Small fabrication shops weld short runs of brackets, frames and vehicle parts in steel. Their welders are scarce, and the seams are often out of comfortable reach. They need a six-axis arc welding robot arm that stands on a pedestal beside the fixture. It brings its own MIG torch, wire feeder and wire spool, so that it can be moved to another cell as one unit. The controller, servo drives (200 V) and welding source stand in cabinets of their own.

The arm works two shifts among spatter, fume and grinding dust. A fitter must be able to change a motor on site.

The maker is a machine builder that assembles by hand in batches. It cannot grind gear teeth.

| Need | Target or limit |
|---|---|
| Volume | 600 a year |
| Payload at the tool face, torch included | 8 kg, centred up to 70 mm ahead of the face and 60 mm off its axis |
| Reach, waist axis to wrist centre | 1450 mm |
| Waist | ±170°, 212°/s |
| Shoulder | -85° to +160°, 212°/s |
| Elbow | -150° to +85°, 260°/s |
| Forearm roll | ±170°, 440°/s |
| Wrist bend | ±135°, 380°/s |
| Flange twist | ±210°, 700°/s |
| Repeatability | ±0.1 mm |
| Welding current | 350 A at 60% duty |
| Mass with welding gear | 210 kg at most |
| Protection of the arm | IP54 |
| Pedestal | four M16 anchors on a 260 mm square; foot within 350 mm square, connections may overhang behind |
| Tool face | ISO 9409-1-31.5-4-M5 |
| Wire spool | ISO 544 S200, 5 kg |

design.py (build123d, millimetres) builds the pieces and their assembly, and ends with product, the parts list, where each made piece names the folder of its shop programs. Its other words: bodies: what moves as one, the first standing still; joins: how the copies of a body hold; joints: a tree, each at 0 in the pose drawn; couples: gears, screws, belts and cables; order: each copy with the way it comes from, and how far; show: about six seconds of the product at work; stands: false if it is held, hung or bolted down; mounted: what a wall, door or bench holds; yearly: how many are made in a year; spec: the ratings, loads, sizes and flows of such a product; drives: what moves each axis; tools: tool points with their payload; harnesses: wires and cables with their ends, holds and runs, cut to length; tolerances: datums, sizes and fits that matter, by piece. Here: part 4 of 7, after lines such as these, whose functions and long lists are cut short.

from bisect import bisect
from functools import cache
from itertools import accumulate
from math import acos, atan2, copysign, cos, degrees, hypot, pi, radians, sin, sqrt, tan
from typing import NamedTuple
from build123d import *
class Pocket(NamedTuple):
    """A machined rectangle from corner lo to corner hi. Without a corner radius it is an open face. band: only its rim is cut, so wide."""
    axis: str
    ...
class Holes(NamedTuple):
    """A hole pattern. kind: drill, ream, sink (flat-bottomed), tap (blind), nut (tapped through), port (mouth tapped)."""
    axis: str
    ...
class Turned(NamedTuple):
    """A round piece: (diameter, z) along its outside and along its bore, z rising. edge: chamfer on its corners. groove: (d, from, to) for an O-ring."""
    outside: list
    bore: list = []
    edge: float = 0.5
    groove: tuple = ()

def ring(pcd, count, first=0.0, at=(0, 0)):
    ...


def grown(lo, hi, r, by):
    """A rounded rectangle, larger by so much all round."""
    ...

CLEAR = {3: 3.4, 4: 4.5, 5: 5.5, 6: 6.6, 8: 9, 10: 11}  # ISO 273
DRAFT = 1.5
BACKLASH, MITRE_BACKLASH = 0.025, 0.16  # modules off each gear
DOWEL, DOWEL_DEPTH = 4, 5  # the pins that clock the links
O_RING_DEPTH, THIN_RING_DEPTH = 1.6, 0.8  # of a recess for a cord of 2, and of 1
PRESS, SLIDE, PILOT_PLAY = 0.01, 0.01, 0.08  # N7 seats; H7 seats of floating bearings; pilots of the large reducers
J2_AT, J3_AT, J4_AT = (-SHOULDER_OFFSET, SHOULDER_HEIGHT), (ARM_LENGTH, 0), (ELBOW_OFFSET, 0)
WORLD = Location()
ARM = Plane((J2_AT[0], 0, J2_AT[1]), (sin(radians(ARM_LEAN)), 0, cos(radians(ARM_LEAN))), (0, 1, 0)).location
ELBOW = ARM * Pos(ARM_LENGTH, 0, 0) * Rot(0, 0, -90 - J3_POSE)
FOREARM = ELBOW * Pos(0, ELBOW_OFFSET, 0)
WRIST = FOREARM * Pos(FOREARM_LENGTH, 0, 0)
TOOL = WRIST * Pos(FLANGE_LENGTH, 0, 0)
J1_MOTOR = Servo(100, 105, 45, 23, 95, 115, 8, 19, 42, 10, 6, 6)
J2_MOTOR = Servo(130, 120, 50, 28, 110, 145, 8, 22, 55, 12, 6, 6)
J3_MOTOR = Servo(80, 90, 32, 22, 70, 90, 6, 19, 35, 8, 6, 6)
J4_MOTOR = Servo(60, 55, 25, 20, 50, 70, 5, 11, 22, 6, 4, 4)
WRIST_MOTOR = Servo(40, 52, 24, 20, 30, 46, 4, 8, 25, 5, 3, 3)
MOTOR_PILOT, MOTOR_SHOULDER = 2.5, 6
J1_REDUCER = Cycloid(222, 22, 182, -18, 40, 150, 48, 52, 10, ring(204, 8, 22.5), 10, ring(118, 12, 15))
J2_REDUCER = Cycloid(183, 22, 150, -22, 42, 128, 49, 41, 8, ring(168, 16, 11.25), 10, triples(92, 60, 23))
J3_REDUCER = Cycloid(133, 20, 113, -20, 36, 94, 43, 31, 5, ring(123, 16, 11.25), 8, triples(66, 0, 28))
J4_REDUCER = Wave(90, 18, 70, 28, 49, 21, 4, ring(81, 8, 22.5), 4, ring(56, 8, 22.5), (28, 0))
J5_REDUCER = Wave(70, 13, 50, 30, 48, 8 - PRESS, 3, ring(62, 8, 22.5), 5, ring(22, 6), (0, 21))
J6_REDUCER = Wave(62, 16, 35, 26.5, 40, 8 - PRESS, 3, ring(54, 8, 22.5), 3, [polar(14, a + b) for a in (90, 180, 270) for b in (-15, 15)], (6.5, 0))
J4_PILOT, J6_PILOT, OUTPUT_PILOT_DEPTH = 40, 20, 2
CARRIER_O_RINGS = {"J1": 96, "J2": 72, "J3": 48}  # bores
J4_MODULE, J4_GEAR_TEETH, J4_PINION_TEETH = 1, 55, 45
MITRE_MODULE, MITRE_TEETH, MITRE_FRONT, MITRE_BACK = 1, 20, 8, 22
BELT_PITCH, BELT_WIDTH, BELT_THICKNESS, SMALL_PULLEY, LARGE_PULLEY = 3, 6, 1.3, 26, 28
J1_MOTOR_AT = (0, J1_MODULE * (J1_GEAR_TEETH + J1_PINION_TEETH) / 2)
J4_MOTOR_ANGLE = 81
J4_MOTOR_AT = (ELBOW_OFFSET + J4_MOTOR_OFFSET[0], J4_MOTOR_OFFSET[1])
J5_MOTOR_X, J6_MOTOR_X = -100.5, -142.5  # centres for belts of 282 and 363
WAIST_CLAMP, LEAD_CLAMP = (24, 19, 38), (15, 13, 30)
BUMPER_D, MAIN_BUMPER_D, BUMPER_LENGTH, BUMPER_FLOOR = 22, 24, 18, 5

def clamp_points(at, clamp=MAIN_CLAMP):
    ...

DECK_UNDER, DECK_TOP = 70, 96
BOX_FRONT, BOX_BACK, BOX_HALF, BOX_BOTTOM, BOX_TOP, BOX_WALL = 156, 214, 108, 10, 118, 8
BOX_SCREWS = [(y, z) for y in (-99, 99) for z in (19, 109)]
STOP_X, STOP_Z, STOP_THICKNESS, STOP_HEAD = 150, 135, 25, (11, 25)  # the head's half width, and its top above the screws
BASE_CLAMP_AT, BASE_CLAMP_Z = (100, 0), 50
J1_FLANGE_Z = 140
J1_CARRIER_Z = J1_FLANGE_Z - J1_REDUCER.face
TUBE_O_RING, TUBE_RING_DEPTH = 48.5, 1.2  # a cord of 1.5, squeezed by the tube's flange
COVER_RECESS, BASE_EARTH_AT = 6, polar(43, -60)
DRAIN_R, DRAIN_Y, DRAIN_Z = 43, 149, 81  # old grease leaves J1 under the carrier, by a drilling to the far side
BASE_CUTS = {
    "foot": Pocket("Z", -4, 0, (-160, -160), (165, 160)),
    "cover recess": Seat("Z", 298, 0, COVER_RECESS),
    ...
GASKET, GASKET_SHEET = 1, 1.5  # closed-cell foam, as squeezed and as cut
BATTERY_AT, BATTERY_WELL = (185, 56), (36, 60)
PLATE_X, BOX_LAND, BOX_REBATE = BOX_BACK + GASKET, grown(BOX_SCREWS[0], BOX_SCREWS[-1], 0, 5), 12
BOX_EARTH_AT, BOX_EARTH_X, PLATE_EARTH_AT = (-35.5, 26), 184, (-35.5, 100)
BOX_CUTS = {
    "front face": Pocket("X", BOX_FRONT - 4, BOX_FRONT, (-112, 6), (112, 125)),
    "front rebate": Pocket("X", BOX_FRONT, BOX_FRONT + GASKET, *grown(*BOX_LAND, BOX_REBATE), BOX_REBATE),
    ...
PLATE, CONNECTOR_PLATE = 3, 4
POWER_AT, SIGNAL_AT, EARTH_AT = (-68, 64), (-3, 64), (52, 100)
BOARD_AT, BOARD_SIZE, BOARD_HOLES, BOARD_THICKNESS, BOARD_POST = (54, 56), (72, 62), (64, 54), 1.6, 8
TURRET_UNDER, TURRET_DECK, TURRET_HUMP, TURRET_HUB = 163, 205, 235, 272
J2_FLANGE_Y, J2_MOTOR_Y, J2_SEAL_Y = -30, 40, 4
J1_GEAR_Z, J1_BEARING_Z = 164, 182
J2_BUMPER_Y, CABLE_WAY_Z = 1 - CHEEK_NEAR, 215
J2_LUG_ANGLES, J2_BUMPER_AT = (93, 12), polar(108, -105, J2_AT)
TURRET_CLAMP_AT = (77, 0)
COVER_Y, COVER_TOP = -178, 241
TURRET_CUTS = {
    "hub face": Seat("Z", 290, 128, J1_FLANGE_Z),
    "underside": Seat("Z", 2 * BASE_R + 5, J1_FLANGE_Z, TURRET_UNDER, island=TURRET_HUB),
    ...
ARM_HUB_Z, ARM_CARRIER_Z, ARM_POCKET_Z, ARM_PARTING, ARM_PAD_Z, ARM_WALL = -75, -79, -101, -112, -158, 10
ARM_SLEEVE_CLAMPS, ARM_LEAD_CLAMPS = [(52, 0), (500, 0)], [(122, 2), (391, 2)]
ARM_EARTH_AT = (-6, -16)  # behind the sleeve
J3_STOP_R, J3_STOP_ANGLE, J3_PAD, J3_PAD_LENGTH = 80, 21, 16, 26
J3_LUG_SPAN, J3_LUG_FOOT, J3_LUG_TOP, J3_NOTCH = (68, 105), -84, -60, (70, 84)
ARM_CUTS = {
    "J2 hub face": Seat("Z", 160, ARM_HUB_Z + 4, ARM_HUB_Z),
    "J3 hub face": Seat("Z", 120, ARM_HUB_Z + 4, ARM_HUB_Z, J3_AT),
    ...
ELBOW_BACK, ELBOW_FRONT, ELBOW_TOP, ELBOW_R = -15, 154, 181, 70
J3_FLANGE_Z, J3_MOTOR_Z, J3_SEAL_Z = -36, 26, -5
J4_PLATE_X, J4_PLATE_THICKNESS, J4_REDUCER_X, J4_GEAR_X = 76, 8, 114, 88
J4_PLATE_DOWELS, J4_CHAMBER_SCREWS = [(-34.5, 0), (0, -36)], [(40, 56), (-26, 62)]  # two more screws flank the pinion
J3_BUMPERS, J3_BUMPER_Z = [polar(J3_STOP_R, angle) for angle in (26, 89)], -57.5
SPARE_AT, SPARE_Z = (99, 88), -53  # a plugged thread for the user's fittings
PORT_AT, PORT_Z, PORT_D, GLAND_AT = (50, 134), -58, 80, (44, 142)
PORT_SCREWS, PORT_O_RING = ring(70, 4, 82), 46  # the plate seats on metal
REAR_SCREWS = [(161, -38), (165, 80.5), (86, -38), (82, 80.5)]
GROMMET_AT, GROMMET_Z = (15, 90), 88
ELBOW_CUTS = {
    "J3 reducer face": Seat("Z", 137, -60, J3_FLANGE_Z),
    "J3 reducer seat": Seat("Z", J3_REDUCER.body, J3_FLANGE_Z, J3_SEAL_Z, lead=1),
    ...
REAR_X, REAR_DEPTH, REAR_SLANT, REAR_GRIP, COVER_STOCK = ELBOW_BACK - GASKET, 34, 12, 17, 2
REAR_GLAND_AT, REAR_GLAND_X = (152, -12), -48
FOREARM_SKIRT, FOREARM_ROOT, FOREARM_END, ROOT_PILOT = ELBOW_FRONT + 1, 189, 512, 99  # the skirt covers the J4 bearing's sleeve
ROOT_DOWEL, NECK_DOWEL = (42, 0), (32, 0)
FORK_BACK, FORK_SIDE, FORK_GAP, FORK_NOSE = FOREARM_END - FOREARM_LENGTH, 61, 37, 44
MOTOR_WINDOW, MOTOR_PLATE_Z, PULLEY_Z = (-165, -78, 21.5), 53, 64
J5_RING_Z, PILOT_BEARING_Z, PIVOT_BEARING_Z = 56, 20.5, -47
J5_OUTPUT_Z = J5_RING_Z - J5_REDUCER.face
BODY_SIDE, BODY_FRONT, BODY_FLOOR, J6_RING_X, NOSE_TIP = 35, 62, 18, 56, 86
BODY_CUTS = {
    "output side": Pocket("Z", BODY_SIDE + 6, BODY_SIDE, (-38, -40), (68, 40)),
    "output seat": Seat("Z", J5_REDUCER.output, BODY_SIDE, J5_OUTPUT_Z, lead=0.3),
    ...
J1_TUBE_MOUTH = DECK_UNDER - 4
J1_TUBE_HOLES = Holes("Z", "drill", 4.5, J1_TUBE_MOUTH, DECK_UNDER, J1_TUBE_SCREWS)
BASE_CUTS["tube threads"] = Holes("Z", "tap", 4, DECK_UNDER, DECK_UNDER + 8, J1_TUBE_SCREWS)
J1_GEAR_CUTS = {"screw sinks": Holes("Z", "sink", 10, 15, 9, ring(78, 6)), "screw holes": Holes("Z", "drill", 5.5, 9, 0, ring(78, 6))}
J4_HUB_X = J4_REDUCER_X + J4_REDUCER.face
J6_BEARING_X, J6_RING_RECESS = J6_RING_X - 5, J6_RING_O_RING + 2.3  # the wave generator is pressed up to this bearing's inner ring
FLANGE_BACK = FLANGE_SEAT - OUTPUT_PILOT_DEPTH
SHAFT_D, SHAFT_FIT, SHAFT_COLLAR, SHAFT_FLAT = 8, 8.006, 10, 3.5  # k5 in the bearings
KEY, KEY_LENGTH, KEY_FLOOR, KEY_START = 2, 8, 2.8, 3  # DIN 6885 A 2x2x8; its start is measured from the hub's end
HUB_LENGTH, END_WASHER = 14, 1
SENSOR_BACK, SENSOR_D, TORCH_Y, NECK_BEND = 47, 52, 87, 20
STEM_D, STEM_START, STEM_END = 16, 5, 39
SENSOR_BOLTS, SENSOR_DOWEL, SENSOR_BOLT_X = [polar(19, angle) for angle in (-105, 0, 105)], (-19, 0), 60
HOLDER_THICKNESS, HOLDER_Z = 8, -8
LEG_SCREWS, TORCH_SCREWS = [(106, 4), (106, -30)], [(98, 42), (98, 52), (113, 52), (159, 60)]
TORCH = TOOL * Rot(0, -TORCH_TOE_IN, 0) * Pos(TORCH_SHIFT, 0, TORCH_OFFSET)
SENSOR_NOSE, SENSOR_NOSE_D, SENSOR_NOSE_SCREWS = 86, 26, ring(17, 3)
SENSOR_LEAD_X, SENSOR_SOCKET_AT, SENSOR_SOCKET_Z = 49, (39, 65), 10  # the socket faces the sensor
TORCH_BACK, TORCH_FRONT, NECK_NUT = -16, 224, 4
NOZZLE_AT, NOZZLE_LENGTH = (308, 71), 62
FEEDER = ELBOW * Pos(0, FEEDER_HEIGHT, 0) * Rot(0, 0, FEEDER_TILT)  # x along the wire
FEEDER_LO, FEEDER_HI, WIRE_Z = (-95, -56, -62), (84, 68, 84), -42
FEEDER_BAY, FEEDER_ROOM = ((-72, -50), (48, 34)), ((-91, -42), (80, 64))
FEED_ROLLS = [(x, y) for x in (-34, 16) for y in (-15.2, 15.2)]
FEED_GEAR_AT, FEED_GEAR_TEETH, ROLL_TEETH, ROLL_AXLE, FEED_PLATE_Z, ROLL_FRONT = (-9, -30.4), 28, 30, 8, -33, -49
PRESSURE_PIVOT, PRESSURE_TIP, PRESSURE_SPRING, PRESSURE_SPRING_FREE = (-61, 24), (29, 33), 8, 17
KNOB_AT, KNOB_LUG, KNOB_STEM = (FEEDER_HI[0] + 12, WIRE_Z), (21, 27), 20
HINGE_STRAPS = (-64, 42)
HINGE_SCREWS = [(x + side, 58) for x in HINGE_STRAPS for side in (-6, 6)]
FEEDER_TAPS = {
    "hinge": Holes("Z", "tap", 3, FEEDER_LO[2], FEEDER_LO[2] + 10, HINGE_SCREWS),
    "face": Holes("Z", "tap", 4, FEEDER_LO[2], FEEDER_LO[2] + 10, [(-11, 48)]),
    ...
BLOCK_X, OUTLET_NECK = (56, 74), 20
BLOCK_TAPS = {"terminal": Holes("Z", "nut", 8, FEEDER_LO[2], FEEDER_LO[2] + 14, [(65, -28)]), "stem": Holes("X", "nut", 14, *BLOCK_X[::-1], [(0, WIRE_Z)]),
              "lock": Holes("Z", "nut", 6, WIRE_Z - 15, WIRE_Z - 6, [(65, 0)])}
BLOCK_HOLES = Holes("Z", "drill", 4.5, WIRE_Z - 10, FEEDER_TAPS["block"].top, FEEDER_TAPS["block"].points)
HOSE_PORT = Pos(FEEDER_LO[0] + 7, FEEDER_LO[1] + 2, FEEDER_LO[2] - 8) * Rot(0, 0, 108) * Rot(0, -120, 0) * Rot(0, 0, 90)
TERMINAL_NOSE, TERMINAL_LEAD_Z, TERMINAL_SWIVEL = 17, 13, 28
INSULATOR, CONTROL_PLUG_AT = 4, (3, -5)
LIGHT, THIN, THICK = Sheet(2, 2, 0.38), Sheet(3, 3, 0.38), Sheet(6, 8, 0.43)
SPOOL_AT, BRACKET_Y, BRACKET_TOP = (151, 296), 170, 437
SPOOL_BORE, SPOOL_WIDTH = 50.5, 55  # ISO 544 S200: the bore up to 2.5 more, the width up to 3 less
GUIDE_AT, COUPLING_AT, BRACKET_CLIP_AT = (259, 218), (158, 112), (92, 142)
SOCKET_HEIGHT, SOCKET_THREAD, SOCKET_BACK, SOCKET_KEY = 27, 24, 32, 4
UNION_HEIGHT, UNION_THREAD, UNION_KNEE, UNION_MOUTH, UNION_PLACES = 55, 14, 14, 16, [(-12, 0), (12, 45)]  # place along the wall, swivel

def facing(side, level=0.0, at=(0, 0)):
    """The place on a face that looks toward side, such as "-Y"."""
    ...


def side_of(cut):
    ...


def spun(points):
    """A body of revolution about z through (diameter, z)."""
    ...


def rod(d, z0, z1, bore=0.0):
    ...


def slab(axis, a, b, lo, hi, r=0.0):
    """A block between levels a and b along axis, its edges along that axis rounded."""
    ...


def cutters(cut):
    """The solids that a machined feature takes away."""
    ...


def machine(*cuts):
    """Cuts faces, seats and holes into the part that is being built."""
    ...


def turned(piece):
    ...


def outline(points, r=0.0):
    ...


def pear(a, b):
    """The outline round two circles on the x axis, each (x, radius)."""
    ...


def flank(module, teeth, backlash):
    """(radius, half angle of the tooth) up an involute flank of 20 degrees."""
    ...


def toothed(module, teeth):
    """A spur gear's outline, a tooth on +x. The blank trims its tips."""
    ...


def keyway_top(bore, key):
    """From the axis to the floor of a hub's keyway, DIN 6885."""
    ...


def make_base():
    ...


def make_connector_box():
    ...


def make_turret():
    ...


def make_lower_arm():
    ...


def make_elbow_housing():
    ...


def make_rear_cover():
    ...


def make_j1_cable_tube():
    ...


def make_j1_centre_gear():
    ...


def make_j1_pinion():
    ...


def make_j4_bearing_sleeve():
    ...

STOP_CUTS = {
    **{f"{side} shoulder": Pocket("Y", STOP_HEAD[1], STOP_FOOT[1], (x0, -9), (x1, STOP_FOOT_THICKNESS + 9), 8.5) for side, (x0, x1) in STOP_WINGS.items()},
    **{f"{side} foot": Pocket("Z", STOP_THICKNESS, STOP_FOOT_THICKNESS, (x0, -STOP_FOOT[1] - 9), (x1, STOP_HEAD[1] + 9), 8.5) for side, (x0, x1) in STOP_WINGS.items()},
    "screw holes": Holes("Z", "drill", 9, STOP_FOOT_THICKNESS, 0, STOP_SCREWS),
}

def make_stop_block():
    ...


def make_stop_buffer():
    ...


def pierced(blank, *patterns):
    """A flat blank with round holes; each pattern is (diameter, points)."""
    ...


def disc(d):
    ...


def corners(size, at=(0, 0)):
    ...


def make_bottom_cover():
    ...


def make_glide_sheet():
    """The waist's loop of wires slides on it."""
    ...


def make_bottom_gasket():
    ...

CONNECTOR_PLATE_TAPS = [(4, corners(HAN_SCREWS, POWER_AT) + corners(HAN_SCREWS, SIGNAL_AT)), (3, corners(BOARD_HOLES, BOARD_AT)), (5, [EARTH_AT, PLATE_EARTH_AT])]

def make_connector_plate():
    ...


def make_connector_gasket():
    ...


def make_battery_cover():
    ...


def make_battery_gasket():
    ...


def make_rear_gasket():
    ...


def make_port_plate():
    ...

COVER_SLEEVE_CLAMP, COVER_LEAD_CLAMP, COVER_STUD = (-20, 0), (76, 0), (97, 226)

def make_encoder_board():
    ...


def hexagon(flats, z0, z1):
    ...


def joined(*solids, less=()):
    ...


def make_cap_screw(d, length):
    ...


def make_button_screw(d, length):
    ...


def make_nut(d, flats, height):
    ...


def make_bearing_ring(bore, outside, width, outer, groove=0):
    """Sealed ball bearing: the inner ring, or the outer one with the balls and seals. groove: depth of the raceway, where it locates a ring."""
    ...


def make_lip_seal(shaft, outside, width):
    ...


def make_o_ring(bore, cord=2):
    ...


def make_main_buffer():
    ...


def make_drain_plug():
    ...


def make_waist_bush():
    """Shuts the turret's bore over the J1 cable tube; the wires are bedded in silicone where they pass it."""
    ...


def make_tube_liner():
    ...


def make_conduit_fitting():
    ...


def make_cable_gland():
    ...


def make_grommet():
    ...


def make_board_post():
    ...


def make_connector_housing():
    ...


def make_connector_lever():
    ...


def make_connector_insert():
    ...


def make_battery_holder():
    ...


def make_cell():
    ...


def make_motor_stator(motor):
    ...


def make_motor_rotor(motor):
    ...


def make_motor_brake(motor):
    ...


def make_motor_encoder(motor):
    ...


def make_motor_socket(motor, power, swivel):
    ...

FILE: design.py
def make_cycloid_case(unit):
    race, middle = unit.carrier + 0.1, unit.front / 2
    groove = [(unit.body, -7.7), (unit.body - 3.2, -7.7), (unit.body - 3.2, -5), (unit.body, -5)]
    with BuildPart() as case:
        add(spun([(race, unit.back), *[(d - PILOT_PLAY, z) for d, z in [(unit.body - 2, unit.back), (unit.body, unit.back + 1), *groove, (unit.body, 0)]],
                  (unit.flange, 0), (unit.flange, unit.flange_width), (unit.body, unit.flange_width), (unit.body, unit.front), (race, unit.front),
                  (race, middle + 0.05), (race + 8, middle + 0.05), (race + 8, -0.05), (race, -0.05)]))
        machine(Holes("Z", "drill", CLEAR[unit.case_screw], 0, unit.flange_width, unit.case_points))
    return case.part


def make_cycloid_carrier(unit):
    d, middle = unit.carrier - PILOT_PLAY, unit.front / 2
    with BuildPart() as carrier:
        add([rod(d, unit.back + 1, unit.face), rod(d + 8, 0, middle)])
        add(rod(unit.bore, unit.back, unit.face), mode=Mode.SUBTRACT)
        if unit == J1_REDUCER:
            add(rod(72.1, unit.back, 2.1), mode=Mode.SUBTRACT)
            machine(Holes("Z", "drill", 8, unit.face, unit.back, ring(2 * DRAIN_R, 3, 90)))  # grease passes along the three cranks
        machine(Holes("Z", "nut", unit.carrier_screw, unit.face, unit.face - 18, unit.carrier_points))
    return carrier.part


def make_j1_input_sleeve():
    with BuildPart() as sleeve:
        add(spun([(52, -26), (72, -26), (72, -5), (90, -5), (90, 0), (57.97, 0), (57.97, 2.5), (52, 2.5)]))
        machine(Holes("Z", "nut", 5, 0, -5, J1_GEAR_CUTS["screw holes"].points))
    return sleeve.part


INPUT_STEM = 40


def make_input_gear(motor, unit):
    end = motor.shaft_length
    keyway = slab("Z", 0, end, (0, -motor.key / 2), (keyway_top(motor.shaft, motor.key), motor.key / 2))
    hub = Turned([(unit.bore - 1, MOTOR_SHOULDER), (unit.bore - 1, end + 8), (20, end + 8), (20, end + INPUT_STEM)], [], 1.5)
    return joined(turned(hub), less=[rod(motor.shaft, 0, end + 1), keyway, rod(6.6, 0, end + INPUT_STEM)])


def wave_race(unit):
    return max(unit.output, unit.generator + 4)


def make_wave_ring(unit):
    race = wave_race(unit) + 0.1
    with BuildPart() as spline:
        add(rod(unit.ring - 0.03, 0, unit.width, race))
        add(rod(race + 4, unit.width - 6.05, unit.width - 1.95), mode=Mode.SUBTRACT)
        if unit == J4_REDUCER:
            add([rod(race + 2, 0, 2, 36.1), rod(59.97, -4, 0, 36.1)])  # input bearing's housing and pilot
        machine(Holes("Z", "drill", CLEAR[unit.ring_screw], 0, unit.width, unit.ring_points))
    return spline.part


def make_wave_output(unit):
    with BuildPart() as cup:
        add([rod(wave_race(unit), 2.5, unit.width), rod(wave_race(unit) + 4, unit.width - 6, unit.width - 2), rod(unit.output - 0.03, unit.width, unit.face)])
        add(rod(unit.generator + 0.1, 0, 11), mode=Mode.SUBTRACT)
        if unit != J5_REDUCER:
            add(rod(J4_PILOT if unit == J4_REDUCER else J6_PILOT, unit.face - OUTPUT_PILOT_DEPTH - 0.3, unit.face), mode=Mode.SUBTRACT)
        if unit != J6_REDUCER:
            add(rod(unit.bore + 2, 0, unit.face), mode=Mode.SUBTRACT)
        machine(Holes("Z", "drill", DOWEL, unit.face, unit.face - 8, [unit.dowel]))
        machine(Holes("Z", "nut", unit.output_screw, unit.face, unit.face - 9, unit.output_points))
    return cup.part

def make_wave_generator(unit, hub):
    with BuildPart() as generator:
        add(rod(unit.generator, 3, 10))
        if unit == J4_REDUCER:
            key = J4_MOTOR.key / 2 - 0.01
            add([rod(36, 10 - hub, 3), rod(30.03, -hub, 0), slab("Z", 1 - hub, 9 - hub, (0, -key), (keyway_top(30, J4_MOTOR.key) - 0.3, key))])
            add(rod(unit.bore, -hub, 10), mode=Mode.SUBTRACT)
        else:
            add(rod(10.5, -hub, 3))
            add(rod(unit.bore, -hub, 10), mode=Mode.SUBTRACT)
            add(slab("Z", 3, 10, (-3, SHAFT_FLAT + 0.02), (3, 5)))  # the bore's flat
    return generator.part


def pulley_r(teeth):
    return teeth * BELT_PITCH / 2 / pi - 0.38


HUB_R = 7.5


def keyed_bore(key, z0, z1):
    return [rod(SHAFT_D + 0.02, z0, z1), slab("Z", z0, z1, (-key / 2, 0), (key / 2, (SHAFT_D + key) / 2))]


def pulley_rim(teeth, flanges):
    r = pulley_r(teeth)
    with BuildPart() as rim:
        extrude(Plane.XY.offset(7) * pierced(disc(2 * r), (1.8, ring(2 * r - 0.6, teeth))), HUB_LENGTH - 7)
        add([rod(2 * r + 4, z, z + 1) for z in (6, HUB_LENGTH)[:flanges]])
    return rim.part


def make_motor_pulley():
    back = MOTOR_PLATE_Z + MOTOR_SHOULDER - PULLEY_Z
    return joined(pulley_rim(SMALL_PULLEY, 2), rod(2 * HUB_R, back, 6), less=keyed_bore(WRIST_MOTOR.key, back, HUB_LENGTH + 1))


def make_driven_pulley(teeth):
    """It has no outer flange, so that the belt slides onto it."""
    return joined(pulley_rim(teeth, 1), rod(2 * HUB_R, 2, 6), rod(11.5, 0, 2), less=keyed_bore(KEY, 0, HUB_LENGTH))


def make_belt(motor_x, teeth):
    with BuildPart() as belt:
        extrude(pear((motor_x, pulley_r(SMALL_PULLEY) + BELT_THICKNESS), (0, pulley_r(teeth) + BELT_THICKNESS)), BELT_WIDTH / 2, both=True)
        extrude(pear((motor_x, pulley_r(SMALL_PULLEY)), (0, pulley_r(teeth))), BELT_WIDTH, both=True, mode=Mode.SUBTRACT)
    return belt.part


@cache
def make_mitre_gear():
    """The cone's apex is the origin."""
    r, m, face = MITRE_MODULE * MITRE_TEETH / 2, MITRE_MODULE / sqrt(2), 0.72
    back, virtual = r * sqrt(2), MITRE_TEETH * sqrt(2)
    side = [(radius, pi / virtual - half) for radius, half in flank(MITRE_MODULE, virtual, MITRE_BACKLASH)]
    side.insert(0, (back - 1.25 * MITRE_MODULE, side[0][1] * 0.9))
    gap = [Vector(radius / sqrt(2), way * radius * half, 2 * r - radius / sqrt(2)) for way in (1, -1) for radius, half in side[::way]]
    space = Solid.make_loft([Wire.make_polygon([p * f for p in gap]) for f in (0.6, 1.1)])
    with BuildPart() as gear:
        add(spun([(0, MITRE_FRONT), (2 * face * (r - 1.5 * m), MITRE_FRONT), (2 * face * (r + m), face * (r - m)), (2 * (r + m), r - m),
                  (2 * HUB_R, 2 * r - HUB_R), (2 * HUB_R, MITRE_BACK - 0.5), (11.5, MITRE_BACK - 0.5), (11.5, MITRE_BACK), (0, MITRE_BACK)]))
        with PolarLocations(0, MITRE_TEETH, 180 / MITRE_TEETH):
            add(space, mode=Mode.SUBTRACT)
        add(keyed_bore(KEY, 0, MITRE_BACK), mode=Mode.SUBTRACT)
    return gear.part


# ---------------------------------------------------------------- bought: welding gear


def make_sensor_body():
    nose = SENSOR_NOSE_D - 0.04
    with BuildPart() as sensor:
        add(facing("+X") * spun([(STEM_D, SENSOR_BACK), (SENSOR_D, SENSOR_BACK), (SENSOR_D, 51), (SENSOR_D - 3, 51), (SENSOR_D - 3, 70), (SENSOR_D, 70),
                                 (SENSOR_D, 76), (nose, 76), (nose, SENSOR_NOSE), (0, SENSOR_NOSE), (0, SENSOR_BACK + 4), (STEM_D, SENSOR_BACK + 4)]))
        machine(Holes("X", "nut", 5, SENSOR_NOSE, SENSOR_NOSE - 10, SENSOR_NOSE_SCREWS), Holes("X", "sink", 9, 76, SENSOR_BOLT_X, SENSOR_BOLTS),
                Holes("X", "drill", 5.5, SENSOR_BOLT_X, SENSOR_BACK, SENSOR_BOLTS), Holes("X", "ream", DOWEL, SENSOR_BACK, SENSOR_BACK + DOWEL_DEPTH + 1, [SENSOR_DOWEL]))
    return sensor.part


def make_sensor_bellows():
    return joined(spun([(SENSOR_NOSE_D, 76), (50, 76), (49, 81), (32, 83.5), (SENSOR_NOSE_D, 83.5)]), less=cutters(Holes("Z", "drill", 9, 90, 76, SENSOR_BOLTS)))


def make_torch_body():
    with BuildPart() as body:
        add(facing("+X", 0, (TORCH_Y, 0)) * spun([(0, TORCH_BACK), (22, TORCH_BACK), (28, 23), (28, 42), (36, 47), (36, 103), (33, 104), (33, 110), (36, 111), (36, 123), (33, 124),
                                                  (33, 130), (37, 131), (37, 176), (30, 185), (30, 207), (23, TORCH_FRONT), (0, TORCH_FRONT)]))
        add(slab("Z", HOLDER_Z, 8, (90, 37), (121, 75), 3))
        add(slab("Z", HOLDER_Z, 8, (50, 54), (167, 76), 3))
        add(facing("-Y", 0, (SENSOR_SOCKET_AT[0], 0)) * spun([(0, -80), (18, -80), (9, -57), (0, -57)]))
        add(slab("Z", 0, SENSOR_SOCKET_Z, *corners((11, 11), SENSOR_SOCKET_AT)[::3], 1.5))  # socket for the sensor's lead
        machine(Holes("X", "drill", 3, 216, 186, ring(31, 12, 15, (TORCH_Y, 0))))  # flutes of the neck's hand nut
        machine(Holes("Z", "nut", 5, HOLDER_Z, 8, TORCH_SCREWS))
    return body.part


def make_torch_neck():
    with BuildPart() as neck:
        with BuildLine():
            knee = (NOZZLE_AT[0] - (TORCH_Y - NOZZLE_AT[1]) / tan(radians(NECK_BEND)), TORCH_Y)
            FilletPolyline((TORCH_FRONT + NECK_NUT, TORCH_Y), knee, NOZZLE_AT, radius=120)
        with BuildSketch(Plane(facing("+X", TORCH_FRONT + NECK_NUT, (TORCH_Y, 0)))):
            Circle(7.5)
            Circle(2.5, mode=Mode.SUBTRACT)
        sweep()
    return neck.part


def make_gas_nozzle():
    return spun([(6, 0), (19, 0), (21, 2), (21, 15), (19, 16), (19, 18), (20, 19), (20, 44), (15, NOZZLE_LENGTH), (13, NOZZLE_LENGTH), (17, 44), (17, 8), (6, 8)])


def make_feeder_housing():
    (x0, y0, z0), (x1, y1, z1) = FEEDER_LO, FEEDER_HI
    with BuildPart() as housing:
        add(slab("Z", z0, z1, (x0, y0), (x1, y1)))
        fillet(housing.edges(), 3)
        add([facing("-X", x0, CONTROL_PLUG_AT) * rod(33, 0, 12), HOSE_PORT * rod(14, -12, 0), slab("Y", *KNOB_LUG, (x1 - 4, WIRE_Z - 8), (x1 + 18, WIRE_Z + 8), 3)])
        machine(Pocket("Z", z0, -24, *FEEDER_BAY, 4), Pocket("Z", z0, -28, (54, -37.2), (BLOCK_X[1], 12)), Pocket("Z", z1, -20, *FEEDER_ROOM, 3),
                Holes("X", "drill", 14, x1, x0, [(0, WIRE_Z)]), Holes("X", "drill", OUTLET_NECK + 0.1, x1, BLOCK_X[1], [(0, WIRE_Z)]), *FEEDER_TAPS.values())
        machine(Pocket("X", x1, FEEDER_BAY[1][0] - 6, (KNOB_LUG[1], WIRE_Z - 14), (PRESSURE_TIP[1] + 4, WIRE_Z + 8)), Holes("Z", "drill", 12, -24, -20, [FEED_GEAR_AT]))
    return housing.part


def make_feed_plate():
    with BuildPart() as plate:
        add(slab("Z", FEED_PLATE_Z, -24, *grown(*FEEDER_BAY, 5, -1)))
        add([Pos(*at) * rod(ROLL_AXLE, ROLL_FRONT - 6, FEED_PLATE_Z) for at in (*FEED_ROLLS[::2], PRESSURE_PIVOT)])
        add([Pos(*at) * rod(13, z - 3, z) for at, z in zip((*FEED_ROLLS[::2], PRESSURE_PIVOT), (ROLL_FRONT, ROLL_FRONT, ROLL_FRONT - 6))])  # the axles' heads
        add([facing("+X", 0, (0, WIRE_Z)) * rod(9, x - 7, x + 7) for x in (-62, -9, 39)])  # wire guides
        add([slab("Z", WIRE_Z, FEED_PLATE_Z, (x - 5, -3), (x + 5, 3)) for x in (-62, -9, 39)])
        machine(Holes("X", "drill", 3, FEEDER_HI[0], FEEDER_LO[0], [(0, WIRE_Z)]), Holes("Z", "drill", 12, FEED_PLATE_Z, -24, [FEED_GEAR_AT]))
    return plate.part


def feed_shaft():
    """The gearmotor's shaft, with a flat."""
    return joined(rod(ROLL_AXLE, WIRE_Z, -20), less=[slab("Z", WIRE_Z, FEED_PLATE_Z, (ROLL_AXLE / 2 - 1, -4), (4, 4))])


def make_feed_gearmotor():
    return joined(Pos(-9, -8, -20) * spun([(0, 0), (66, 0), (66, 30), (56, 30), (56, 96), (0, 96)]), Pos(*FEED_GEAR_AT) * feed_shaft())


def feed_teeth(teeth):
    with BuildPart() as rim:
        add(rod(teeth + 2, FEED_PLATE_Z - 5, FEED_PLATE_Z))
        extrude(toothed(1, teeth), 50, both=True, mode=Mode.INTERSECT)
    return rim.part


def make_feed_gear():
    return joined(feed_teeth(FEED_GEAR_TEETH), rod(16, WIRE_Z, FEED_PLATE_Z), less=[feed_shaft()])


def make_feed_roll(grooved=True):
    """A feed roll has a V groove for the wire; the pressure roll over it is plain."""
    groove = [(30, WIRE_Z - 0.5), (29, WIRE_Z), (30, WIRE_Z + 0.5)] if grooved else []
    tyre = spun([(0, ROLL_FRONT), (30, ROLL_FRONT), *groove, (30, WIRE_Z + 3), (24, WIRE_Z + 3), (24, FEED_PLATE_Z), (0, FEED_PLATE_Z)])
    return joined(feed_teeth(ROLL_TEETH), tyre, less=[rod(ROLL_AXLE + 0.05, ROLL_FRONT, FEED_PLATE_Z)])


def make_pressure_arm():
    (y0, y1), front = PRESSURE_TIP, ROLL_FRONT - 6
    with BuildPart() as arm:
        extrude(Plane.XY.offset(front) * pierced(outline([(-69, 16), (-42, 8), (24, 8), (44, 24), (44, y1), (-69, y1)], 4), (ROLL_AXLE + 0.05, [PRESSURE_PIVOT])), 6)
        add(slab("Y", y0, y1, (34, front), (KNOB_AT[0] + 7, WIRE_Z + 7), 3))
        add([Pos(*at) * rod(ROLL_AXLE, front - 2, FEED_PLATE_Z - 0.5) for at in FEED_ROLLS[1::2]])
        machine(Holes("Y", "drill", 7, y1, y0, [KNOB_AT]))
    return arm.part


def make_feeder_window():
    """Its tongue covers the live current block."""
    with BuildPart() as door:
        extrude(outline([(-80, -53), (51, -53), (51, -14.5), (79, -14.5), (79, 17), (51, 17), (51, 37), (-80, 37)], 2), -3)
    return door.part


def make_feeder_hinge():
    """Two straps on one pin."""
    straps = [Pos(x, 0) * solid for x in HINGE_STRAPS for solid in (slab("Z", -3, 0, (-9, 37), (9, 65), 2), slab("Z", -6, 0, (-3, 37), (3, 66), 1))]
    return joined(facing("+X", 0, (40, -2)) * rod(3, *HINGE_STRAPS), *straps, less=[Pos(*at) * rod(CLEAR[3], -3, 0) for at in HINGE_SCREWS])


def make_current_block():
    (x0, x1), z0 = BLOCK_X, FEEDER_LO[2]
    with BuildPart() as block:
        add([slab("Z", top, BLOCK_HOLES.floor, (x0, y0), (x1, y1)) for top, y0, y1 in ((z0, -37, -19), (BLOCK_HOLES.top, -19, -8), (BLOCK_TAPS["lock"].top, -8, 11))])
        machine(*BLOCK_TAPS.values(), BLOCK_HOLES)
    return block.part


def make_feeder_outlet():
    """Its collar stays clear of the housing, so that the neck takes the whole pull of the stem."""
    seat = BLOCK_X[1] - FEEDER_HI[0]
    return spun([(3, -36), (14, -36), (14, seat), (OUTLET_NECK, seat), (OUTLET_NECK, 0.3), (33, 0.3), (33, 18), (3, 18)])


def make_current_terminal():
    nose = facing("+Y", 0, (0, TERMINAL_LEAD_Z)) * rod(18, 0, TERMINAL_NOSE)
    return joined(turned(Turned([(26, 0), (26, 25)], [], 2)), nose, rod(8, -11, 0))


def make_feeder_knob(d, neck, height, stem=9):
    return joined(turned(Turned([(d, neck), (d, neck + height)], [], 2)), rod(12, 0, neck), rod(6, -stem, 0))


def make_torch_plug():
    """Euro central connector, with its M33x2 nut."""
    body = spun([(0, 18), (33, 18), (33, 9), (40, 9), (40, 26), (34, 28), (34, 60), (30, 100), (23, 108), (0, 108)])
    return joined(facing("+X") * body, slab("Z", -11, 11, (48, -29), (88, -8), 6))


def make_lead_socket():
    """A panel socket for a 13 mm welding plug, EN 60974-12. Its key takes the twist that locks the plug."""
    with BuildPart() as socket:
        add(turned(Turned([(SOCKET_THREAD, -SOCKET_BACK), (SOCKET_THREAD, 0), (33, 0), (31, 10)], [], 1)))
        add(slab("Z", 0.5 - THIN.thickness, 0, *corners((SOCKET_KEY, SOCKET_KEY), (0, SOCKET_THREAD / 2))[::3], 0.5))
        machine(Holes("Z", "sink", 13, 10, -16, [(0, 0)]), Holes("Z", "nut", 8, -SOCKET_BACK, 13 - SOCKET_BACK, [(0, 0)]))
    return socket.part


def make_bulkhead_union():
    """A push-in elbow; its shoulder lies on z = 0."""
    elbow = facing("-X", 0, (0, -UNION_KNEE))
    return joined(rod(UNION_THREAD, 0, 13), rod(10, 13, 15), hexagon(17, -5, 0), rod(13, -UNION_KNEE - 6.5, -5), elbow * rod(11, 0, UNION_MOUTH),
                  less=[rod(6, 0, 15), rod(4.5, -UNION_KNEE - 3, 0), elbow * rod(4, 0, UNION_MOUTH)])


def make_wire_spool():
    return spun([(SPOOL_BORE, 0), (200, 0), (200, 3), (176, 3), (176, SPOOL_WIDTH - 3), (200, SPOOL_WIDTH - 3), (200, SPOOL_WIDTH), (SPOOL_BORE, SPOOL_WIDTH)])


# ---------------------------------------------------------------- places
J1_UNIT, J2_UNIT, J3_UNIT = facing("-Z", J1_FLANGE_Z), facing("-Y", J2_FLANGE_Y, J2_AT), ELBOW * facing("-Z", J3_FLANGE_Z)
J4_UNIT, J5_UNIT, J6_UNIT = FOREARM * facing("+X", J4_REDUCER_X), WRIST * facing("-Z", J5_RING_Z) * Rot(0, 0, 180), WRIST * facing("+X", J6_RING_X)
M1 = facing("-Z", TURRET_DECK, J1_MOTOR_AT) * Rot(0, 0, -90)
M2 = facing("-Y", J2_MOTOR_Y, J2_AT) * Rot(0, 0, -90)
M3 = ELBOW * facing("-Z", J3_MOTOR_Z) * Rot(0, 0, 180)
M4 = ELBOW * facing("+X", J4_PLATE_X, J4_MOTOR_AT) * Rot(0, 0, 180)
M5 = WRIST * facing("+Z", MOTOR_PLATE_Z, (J5_MOTOR_X, 0))
M6 = WRIST * facing("-Z", -MOTOR_PLATE_Z, (J6_MOTOR_X, 0)) * Rot(0, 0, 180)
SWIVELS = {J1_MOTOR: -75, J2_MOTOR: 90, J3_MOTOR: -90}
ALONG_FOREARM, ALONG_NOSE, ON_FLANGE = FOREARM * facing("+X"), WRIST * facing("+X"), TOOL * facing("+X")
PIVOT = WRIST * facing("-Z")
CROSS = PIVOT * Rot(0, 0, 180 / MITRE_TEETH)  # a gap meets the other mitre gear's tooth
J4_INPUT = ALONG_FOREARM * Rot(0, 0, J4_MOTOR_ANGLE)
J4_ROTOR = M4 * Rot(0, 0, J4_MOTOR_ANGLE + 180 / J4_PINION_TEETH)
PULLEY_SEAT = Pos(0, 0, PULLEY_Z - MOTOR_PLATE_Z) * Rot(0, 0, -90)
PULLEYS = [M5 * PULLEY_SEAT, M6 * PULLEY_SEAT, CROSS * Pos(0, 0, PULLEY_Z), WRIST * Pos(0, 0, PULLEY_Z)]
MITRES = [place * Pos(0, 0, MITRE_FRONT) for place in (CROSS, ALONG_NOSE)]
HUB_ENDS = [place * Pos(0, 0, HUB_LENGTH + flange) for place, flange in zip(PULLEYS, (1, 1, 0, 0))] + [place * facing("-Z") for place in MITRES]
LINK_DOWELS = [ALONG_FOREARM * Pos(*ROOT_DOWEL, FOREARM_ROOT), ALONG_FOREARM * Pos(*NECK_DOWEL, FOREARM_END),
               WRIST * Pos(*J5_REDUCER.dowel, J5_OUTPUT_Z)]
# Beside a close pilot or a round dowel, the second pin is a diamond pin: it is relieved along the line between the two.
DOWEL_LINE = degrees(atan2(*(b - a for a, b in zip(J4_PLATE_DOWELS[0][::-1], J4_PLATE_DOWELS[1][::-1]))))
DIAMOND_PINS = [ALONG_FOREARM * facing("-Z", J4_HUB_X, J4_REDUCER.dowel), ON_FLANGE * Pos(*SENSOR_DOWEL, SENSOR_BACK),
                ALONG_FOREARM * Pos(*J4_PLATE_DOWELS[1], J4_PLATE_X + J4_PLATE_THICKNESS) * Rot(0, 0, DOWEL_LINE), ALONG_NOSE * facing("-Z", FLANGE_BACK, J6_REDUCER.dowel)]
SHAFT_BEARINGS = [WRIST * Pos(0, 0, PULLEY_Z - 5), *[PIVOT * Pos(0, 0, z) for z in (MITRE_BACK, PULLEY_Z - 5)], *[ALONG_NOSE * Pos(0, 0, x) for x in (MITRE_BACK, J6_BEARING_X)]]
WRIST_SIDES = [WRIST * facing("-Z", -FORK_SIDE), WRIST * facing("+Z", FORK_SIDE)]
ROOF = Pos(0, COVER_Y, COVER_TOP - THIN.thickness)
WAIST_CLAMPS = [facing("-Z", BASE_CLAMP_Z, BASE_CLAMP_AT), facing("+Z", TURRET_HUMP, TURRET_CLAMP_AT)]
MAIN_CLAMPS = [ROOF * facing("-Z", 0, COVER_SLEEVE_CLAMP), *[ARM * facing("-Z", ARM_POCKET_Z, at) for at in ARM_SLEEVE_CLAMPS]]
LEAD_CLAMPS = [ROOF * facing("+Z", THIN.thickness, COVER_LEAD_CLAMP), *[ARM * facing("-Z", ARM_PAD_Z, at) for at in ARM_LEAD_CLAMPS]]
MAIN_BUMPER = facing("-Y", J2_BUMPER_Y, J2_BUMPER_AT)
J3_PADS = [ARM * Pos(*J3_AT, J3_LUG_FOOT) * Rot(0, 0, 180 + side * J3_STOP_ANGLE) * Pos(J3_STOP_R + 1, -side * J3_PAD) * Rot(side * DRAFT, 0, 0)
           * Pos(0, side * J3_PAD / 2, J3_LUG_TOP - J3_LUG_FOOT - 0.5) for side in (-1, 1)]
BUMPERS = [ELBOW * facing("-Z", J3_BUMPER_Z, at) for at in J3_BUMPERS]
OVER_TAB, UNDER_TAB = facing("+Z", BRACKET_TOP, GUIDE_AT), facing("-Z", BRACKET_TOP - THICK.thickness, GUIDE_AT)
ON_FOOT = TURRET_HUMP + THICK.thickness
COUPLING = facing("+Z", ON_FOOT, COUPLING_AT)
LEAD_SOCKET = COUPLING * facing("+X", 0, (0, SOCKET_HEIGHT))
UNIONS = [COUPLING * facing("+X", -THIN.thickness, (y, UNION_HEIGHT)) * Rot(0, 0, -swivel) for y, swivel in UNION_PLACES]
CLIP = facing("+Z", ON_FOOT, BRACKET_CLIP_AT) * Rot(0, 0, 130)
ON_PLATE, BOARD = facing("+X", PLATE_X + CONNECTOR_PLATE), facing("-X", PLATE_X - BOARD_POST, BOARD_AT)
BATTERY, STOP = facing("+Z", BOX_TOP + GASKET, BATTERY_AT), facing("+X", STOP_X, (0, STOP_Z))
PORT_FACE = PORT_Z - PLATE
EARTHS = [facing("-Z", DECK_UNDER, BASE_EARTH_AT) * Rot(0, 0, 60), ARM * facing("-Z", ARM_POCKET_Z, ARM_EARTH_AT)]
BOX_EARTHS = [facing("+X", BOX_EARTH_X, BOX_EARTH_AT), facing("-X", PLATE_X, PLATE_EARTH_AT)]
SPOOL, PORT = facing("+Y", BRACKET_Y, SPOOL_AT), ELBOW * Pos(*PORT_AT, PORT_FACE)
NOZZLE = TORCH * Pos(*NOZZLE_AT) * Rot(0, 0, -NECK_BEND) * facing("+X")
FEEDER_FACE, TORCH_PLUG = FEEDER * Pos(0, 0, FEEDER_LO[2]), FEEDER * Pos(FEEDER_HI[0], 0, WIRE_Z)
ON_FEEDER = {name: FEEDER * facing(side_of(holes), holes.top, holes.points[0]) for name, holes in (FEEDER_TAPS | BLOCK_TAPS).items()}
TERMINALS = [ON_FEEDER["terminal"] * Rot(0, 0, TERMINAL_SWIVEL), COUPLING * facing("-X", -SOCKET_BACK, (0, SOCKET_HEIGHT)) * Rot(0, 0, 90)]
ON_PRESSURE_ARM = FEEDER * facing("+Y", PRESSURE_TIP[1], KNOB_AT)
CONTROL_PLUG = FEEDER * facing("-X", FEEDER_LO[0], CONTROL_PLUG_AT)


def at_points(frame, side, level, points):
    return [frame * facing(side, level, at) for at in points]


def over(frame, holes, grip):
    """Where screw heads bear, grip above the mouths of these holes."""
    return [place * Pos(0, 0, grip) for place in at_points(frame, side_of(holes), holes.top, holes.points)]


def shells(places, clamp):
    """The lower halves of these clamps, then the upper ones."""
    return [place * Pos(0, 0, clamp[1]) * Rot(turn, 0, 0) for turn in (0, 180) for place in places]


def clamp_heads(places, clamp, under_head=0.0):
    return [head for place in places for head in at_points(place, "+Z", 2 * clamp[1] + under_head, clamp_points((0, 0), clamp))]


def roll_places():
    """The feed rolls, each turned so that its teeth enter those that drive it."""
    def meshed(a, turn, teeth, b):
        line = degrees(atan2(b[1] - a[1], b[0] - a[0]))
        return line + 180 + ((line - turn) * teeth - 180) / ROLL_TEETH

    places = []
    for lower, upper in zip(FEED_ROLLS[::2], FEED_ROLLS[1::2]):
        turn = meshed(FEED_GEAR_AT, 0, FEED_GEAR_TEETH, lower)
        places += [FEEDER * Pos(*lower) * Rot(0, 0, turn), FEEDER * Pos(*upper) * Rot(0, 0, meshed(lower, turn, ROLL_TEETH, upper))]
    return places


def in_groove(piece):
    return Pos(0, 0, sum(piece.groove[1:]) / 2)


def each(places, piece):
    return [place * piece for place in places]


GREASE_PORTS = [place for frame, holes in [
    (WORLD, TURRET_CUTS["J1 grease ports"]), (WORLD, TURRET_CUTS["J2 grease ports"]), (ELBOW, ELBOW_CUTS["J3 grease ports"]), (ARM, ARM_CUTS["grease outlets"]),
    (ELBOW, ELBOW_CUTS["J4 grease inlet"]), (ELBOW, ELBOW_CUTS["J4 grease outlet"]), (WRIST, BODY_CUTS["grease inlet"]), (WRIST, BODY_CUTS["grease outlet"]),
] for place in over(frame, holes, 0)]
INPUT_ENDS = [m * Pos(0, 0, motor.shaft_length + INPUT_STEM) for m, motor in ((M2, J2_MOTOR), (M3, J3_MOTOR))]
UNDER_CLAMPS = at_points(MAIN_CLAMPS[0], "-Z", -THIN.thickness, clamp_points((0, 0))) + at_points(LEAD_CLAMPS[0], "-Z", -THIN.thickness, clamp_points((0, 0), LEAD_CLAMP))

if __name__ == "__main__":
    assembly = Compound(children=[
        make_base(),  # Base-1
        facing("-Z", COVER_RECESS) * make_bottom_gasket(),  # Bottom gasket-1
        facing("-Z", COVER_RECESS - GASKET) * make_bottom_cover(),  # Bottom cover-1
        facing("+Z", COVER_RECESS - GASKET) * make_glide_sheet(),  # Glide sheet-1
        *each(over(WORLD, BASE_CUTS["cover threads"], GASKET + 2), make_button_screw(4, 8)),  # Bottom cover screw
        STOP * make_stop_block(),  # Stop block-1
        *each(over(STOP, STOP_CUTS["screw holes"], 0), make_button_screw(8, 20)),  # Stop screw
        facing("+Y", DRAIN_Y, (0, DRAIN_Z)) * make_drain_plug(),  # Drain plug-1
        make_connector_box(),  # Connector box-1
        *each(over(WORLD, BOX_CUTS["plug thread"], 0), make_button_screw(8, 10)),  # Box plug screw
        *each(over(WORLD, BOX_CUTS["spare ports"], 0), make_cap_screw(6, 8)),  # Box top screw
        *each([facing("+X", x) for x in (BOX_BACK, BOX_FRONT)], make_connector_gasket()),  # Connector gasket
        facing("+X", PLATE_X) * make_connector_plate(),  # Connector plate-1
        *each(at_points(ON_PLATE, "+Z", 0, BOX_SCREWS), make_cap_screw(6, 80)),  # Box screw
        *each(at_points(ON_PLATE, "+Z", 0, [POWER_AT, SIGNAL_AT]), make_connector_housing()),  # Connector housing
        *each(at_points(ON_PLATE, "+Z", 0, [POWER_AT, SIGNAL_AT]), make_connector_insert()),  # Connector insert
        *each([ON_PLATE * Pos(*at) * Rot(0, 0, turn) for at in (POWER_AT, SIGNAL_AT) for turn in (0, 180)], make_connector_lever()),  # Connector lever
        *each(at_points(ON_PLATE, "+Z", 4, CONNECTOR_PLATE_TAPS[0][1]), make_cap_screw(4, 8)),  # Connector screw
        facing("-X", PLATE_X, EARTH_AT) * make_cap_screw(5, 12),  # Earth screw-1
        ON_PLATE * Pos(*EARTH_AT) * make_nut(5, 8, 4.7),  # Earth nut-1
        *each(EARTHS, make_cap_screw(5, 8)),  # Frame earth screw
        *each(BOX_EARTHS, make_cap_screw(5, 8)),  # Box earth screw
        *each(at_points(BOARD, "+Z", -BOARD_POST, corners(BOARD_HOLES)), make_board_post()),  # Board post
        BOARD * make_encoder_board(),  # Encoder board-1
        *each(at_points(BOARD, "+Z", BOARD_THICKNESS, corners(BOARD_HOLES)), make_cap_screw(3, 6)),  # Board screw
        BATTERY * make_battery_holder(),  # Battery holder-1
        *each(at_points(BATTERY, "+Y", -25.15, [(-8, -5.4), (8, -5.4)]), make_cell()),  # Backup cell
        *each([BATTERY * Pos(0, 0, z) for z in (-GASKET, 2)], make_battery_gasket()),  # Battery gasket
        BATTERY * Pos(0, 0, 2 + GASKET) * make_battery_cover(),  # Battery cover-1
        *each(over(WORLD, BOX_CUTS["battery threads"], 4 + 2 * GASKET), make_cap_screw(4, 12)),  # Battery screw
        # waist
        make_turret(),  # Turret-1
        J1_UNIT * make_cycloid_case(J1_REDUCER),  # J1 reducer case-1
        J1_UNIT * make_cycloid_carrier(J1_REDUCER),  # J1 reducer carrier-1
        Pos(0, 0, J1_GEAR_Z) * make_j1_input_sleeve(),  # J1 reducer input-1
        J1_UNIT * Pos(0, 0, -6.35) * make_o_ring(J1_REDUCER.body - 3.2),  # J1 O-ring-1
        *each(at_points(J1_UNIT, "+Z", J1_REDUCER.flange_width, J1_REDUCER.case_points), make_cap_screw(10, 40)),  # J1 case screw
        *each(at_points(WORLD, "-Z", DECK_UNDER, J1_REDUCER.carrier_points), make_cap_screw(10, 35)),  # J1 carrier screw
        Pos(0, 0, J1_GEAR_Z) * make_j1_centre_gear(),  # J1 centre gear-1
        *each(over(Pos(0, 0, J1_GEAR_Z), J1_GEAR_CUTS["screw holes"], 0), make_cap_screw(5, 14)),  # Centre gear screw

        Pos(0, 0, J1_BEARING_Z) * make_bearing_ring(55, 72, 9, False),  # Gear bearing inner-1
        Pos(0, 0, J1_BEARING_Z) * make_bearing_ring(55, 72, 9, True),  # Gear bearing outer-1
        Pos(0, 0, J1_BEARING_Z + 10) * make_lip_seal(48, 62, 8),  # J1 lip seal-1
        Pos(0, 0, J1_CARRIER_Z - O_RING_DEPTH / 2) * make_o_ring(CARRIER_O_RINGS["J1"]),  # Carrier O-ring-1
        Pos(0, 0, DECK_UNDER + TUBE_RING_DEPTH / 2) * make_o_ring(TUBE_O_RING, 1.5),  # Tube O-ring-1
        M1 * Pos(0, 0, THIN_RING_DEPTH / 2) * make_o_ring(J1_MOTOR.pilot + 0.5, 1),  # J1 motor O-ring-1
        make_j1_cable_tube(),  # J1 cable tube-1
        *each(over(WORLD, J1_TUBE_HOLES, 0), make_cap_screw(4, 10)),  # Tube screw
        Pos(0, 0, J1_TUBE_MOUTH) * make_tube_liner(),  # Tube liner-1
        Pos(0, 0, CABLE_WAY_Z) * make_waist_bush(),  # Waist bush-1
        M1 * make_motor_stator(J1_MOTOR),  # J1 motor stator-1
        M1 * make_motor_rotor(J1_MOTOR),  # J1 motor rotor-1
        M1 * make_motor_brake(J1_MOTOR),  # J1 motor brake-1
        M1 * make_motor_encoder(J1_MOTOR),  # J1 motor encoder-1
        M1 * make_motor_socket(J1_MOTOR, True, SWIVELS[J1_MOTOR]),  # J1 power socket-1
        M1 * make_motor_socket(J1_MOTOR, False, SWIVELS[J1_MOTOR]),  # J1 signal socket-1
        M1 * make_j1_pinion(),  # J1 pinion-1
        M1 * Pos(0, 0, J1_MOTOR.shaft_length + 1) * rod(24, 0, 2, 6.4),  # J1 pinion washer-1
        M1 * Pos(0, 0, J1_MOTOR.shaft_length + 3) * make_cap_screw(6, 14),  # J1 pinion screw-1
        *each(over(WORLD, TURRET_CUTS["J1 motor threads"], J1_MOTOR.flange), make_cap_screw(8, 20)),  # J1 motor screw
        # shoulder
        ARM * make_lower_arm(),  # Lower arm-1
        J2_UNIT * make_cycloid_case(J2_REDUCER),  # J2 reducer case-1
        ARM * facing("-Z", J2_FLANGE_Y) * make_cycloid_carrier(J2_REDUCER),  # J2 reducer carrier-1
        M2 * make_input_gear(J2_MOTOR, J2_REDUCER),  # J2 reducer input-1
        J2_UNIT * Pos(0, 0, -6.35) * make_o_ring(J2_REDUCER.body - 3.2),  # J2 O-ring-1
        ARM * Pos(0, 0, ARM_CARRIER_Z - O_RING_DEPTH / 2) * make_o_ring(CARRIER_O_RINGS["J2"]),  # J2 carrier O-ring-1
        facing("+Y", J2_SEAL_Y, J2_AT) * make_lip_seal(40, 55, 8),  # J2 lip seal-1
        *each(at_points(J2_UNIT, "+Z", J2_REDUCER.flange_width, J2_REDUCER.case_points), make_cap_screw(8, 35)),  # J2 case screw
        *each(at_points(ARM, "-Z", ARM_POCKET_Z, J2_REDUCER.carrier_points), make_cap_screw(10, 35)),  # J2 carrier screw
        M2 * make_motor_stator(J2_MOTOR),  # J2 motor stator-1
        M2 * make_motor_rotor(J2_MOTOR),  # J2 motor rotor-1
        M2 * make_motor_brake(J2_MOTOR),  # J2 motor brake-1
        M2 * make_motor_encoder(J2_MOTOR),  # J2 motor encoder-1
        M2 * make_motor_socket(J2_MOTOR, True, SWIVELS[J2_MOTOR]),  # J2 power socket-1
        M2 * make_motor_socket(J2_MOTOR, False, SWIVELS[J2_MOTOR]),  # J2 signal socket-1
        *each(over(WORLD, TURRET_CUTS["J2 motor threads"], J2_MOTOR.flange), make_cap_screw(8, 25)),  # J2 motor screw
        # elbow
        ELBOW * make_elbow_housing(),  # Elbow housing-1
        J3_UNIT * make_cycloid_case(J3_REDUCER),  # J3 reducer case-1
        ARM * facing("-Z", J3_FLANGE_Z, J3_AT) * make_cycloid_carrier(J3_REDUCER),  # J3 reducer carrier-1
        M3 * make_input_gear(J3_MOTOR, J3_REDUCER),  # J3 reducer input-1
        J3_UNIT * Pos(0, 0, -6.35) * make_o_ring(J3_REDUCER.body - 3.2),  # J3 O-ring-1
        ARM * Pos(*J3_AT, ARM_CARRIER_Z - O_RING_DEPTH / 2) * make_o_ring(CARRIER_O_RINGS["J3"]),  # J3 carrier O-ring-1
        ELBOW * Pos(0, 0, J3_SEAL_Z) * make_lip_seal(30, 42, 7),  # J3 lip seal-1
        *each(at_points(J3_UNIT, "+Z", J3_REDUCER.flange_width, J3_REDUCER.case_points), make_cap_screw(5, 30)),  # J3 case screw
        *each(at_points(ARM, "-Z", ARM_POCKET_Z, ARM_CUTS["J3 bolt holes"].points), make_cap_screw(8, 35)),  # J3 carrier screw
        M3 * make_motor_stator(J3_MOTOR),  # J3 motor stator-1
        M3 * make_motor_rotor(J3_MOTOR),  # J3 motor rotor-1
        M3 * make_motor_brake(J3_MOTOR),  # J3 motor brake-1
        M3 * make_motor_encoder(J3_MOTOR),  # J3 motor encoder-1
        M3 * make_motor_socket(J3_MOTOR, True, SWIVELS[J3_MOTOR]),  # J3 power socket-1
        M3 * make_motor_socket(J3_MOTOR, False, SWIVELS[J3_MOTOR]),  # J3 signal socket-1
        *each(over(ELBOW, ELBOW_CUTS["J3 motor threads"], J3_MOTOR.flange), make_cap_screw(6, 20)),  # J3 motor screw
        *each([place * Pos(0, 0, 1) for place in INPUT_ENDS], make_cap_screw(6, 50)),  # Input gear screw
        MAIN_BUMPER * make_main_buffer(),  # Main buffer-1
        MAIN_BUMPER * Pos(0, 0, BUMPER_FLOOR) * make_cap_screw(10, 25),  # Main buffer screw-1
        *each(BUMPERS, make_stop_buffer()),  # Stop buffer
        *each([place * Pos(0, 0, BUMPER_FLOOR) for place in BUMPERS], make_cap_screw(10, 25)),  # Buffer screw
        *each(J3_PADS, slab("Z", -J3_PAD, 0, *corners((J3_PAD_LENGTH, J3_PAD))[::3])),  # Stop pad
        ELBOW * facing("-Z", SPARE_Z, SPARE_AT) * make_button_screw(6, 8),  # Elbow plug screw-1
        *each(GREASE_PORTS + INPUT_ENDS, rod(10, 0, 1, 6.2)),  # Sealing washer
        *each([place * Pos(0, 0, 1) for place in GREASE_PORTS], make_button_screw(6, 8)),  # Grease plug
        ELBOW * facing("+X", ELBOW_BACK - GASKET_SHEET) * make_rear_gasket(),  # Rear gasket-1
        ELBOW * make_rear_cover(),  # Rear cover-1
        *each(at_points(ELBOW, "-X", REAR_X - REAR_GRIP, REAR_SCREWS), make_cap_screw(4, 25)),  # Rear cover screw
        ELBOW * facing("-X", REAR_GLAND_X, REAR_GLAND_AT) * make_cable_gland(),  # Cable gland-1
        ELBOW * facing("+Z", GROMMET_Z, GROMMET_AT) * make_grommet(),  # Grommet-1
        ELBOW * Pos(*GLAND_AT, PORT_Z + O_RING_DEPTH / 2) * make_o_ring(PORT_O_RING),  # Port O-ring-1
        PORT * make_port_plate(),  # Port plate-1
        *each(at_points(PORT, "-Z", 0, PORT_SCREWS), make_button_screw(4, 10)),  # Port screw
        ELBOW * facing("-Z", PORT_FACE, GLAND_AT) * make_conduit_fitting(),  # Conduit fitting-1
        ELBOW * facing("+Z", PORT_FACE + PLATE, GLAND_AT) * make_nut(32, 36, 5),  # Fitting nut-1
        # forearm roll
        J4_UNIT * make_wave_ring(J4_REDUCER),  # J4 circular spline-1
        J4_UNIT * make_wave_output(J4_REDUCER),  # J4 flexspline-1
        J4_INPUT * Pos(0, 0, J4_REDUCER_X) * make_wave_generator(J4_REDUCER, J4_REDUCER_X - J4_GEAR_X),  # J4 wave generator-1
        ALONG_FOREARM * make_j4_bearing_sleeve(),  # J4 bearing sleeve-1
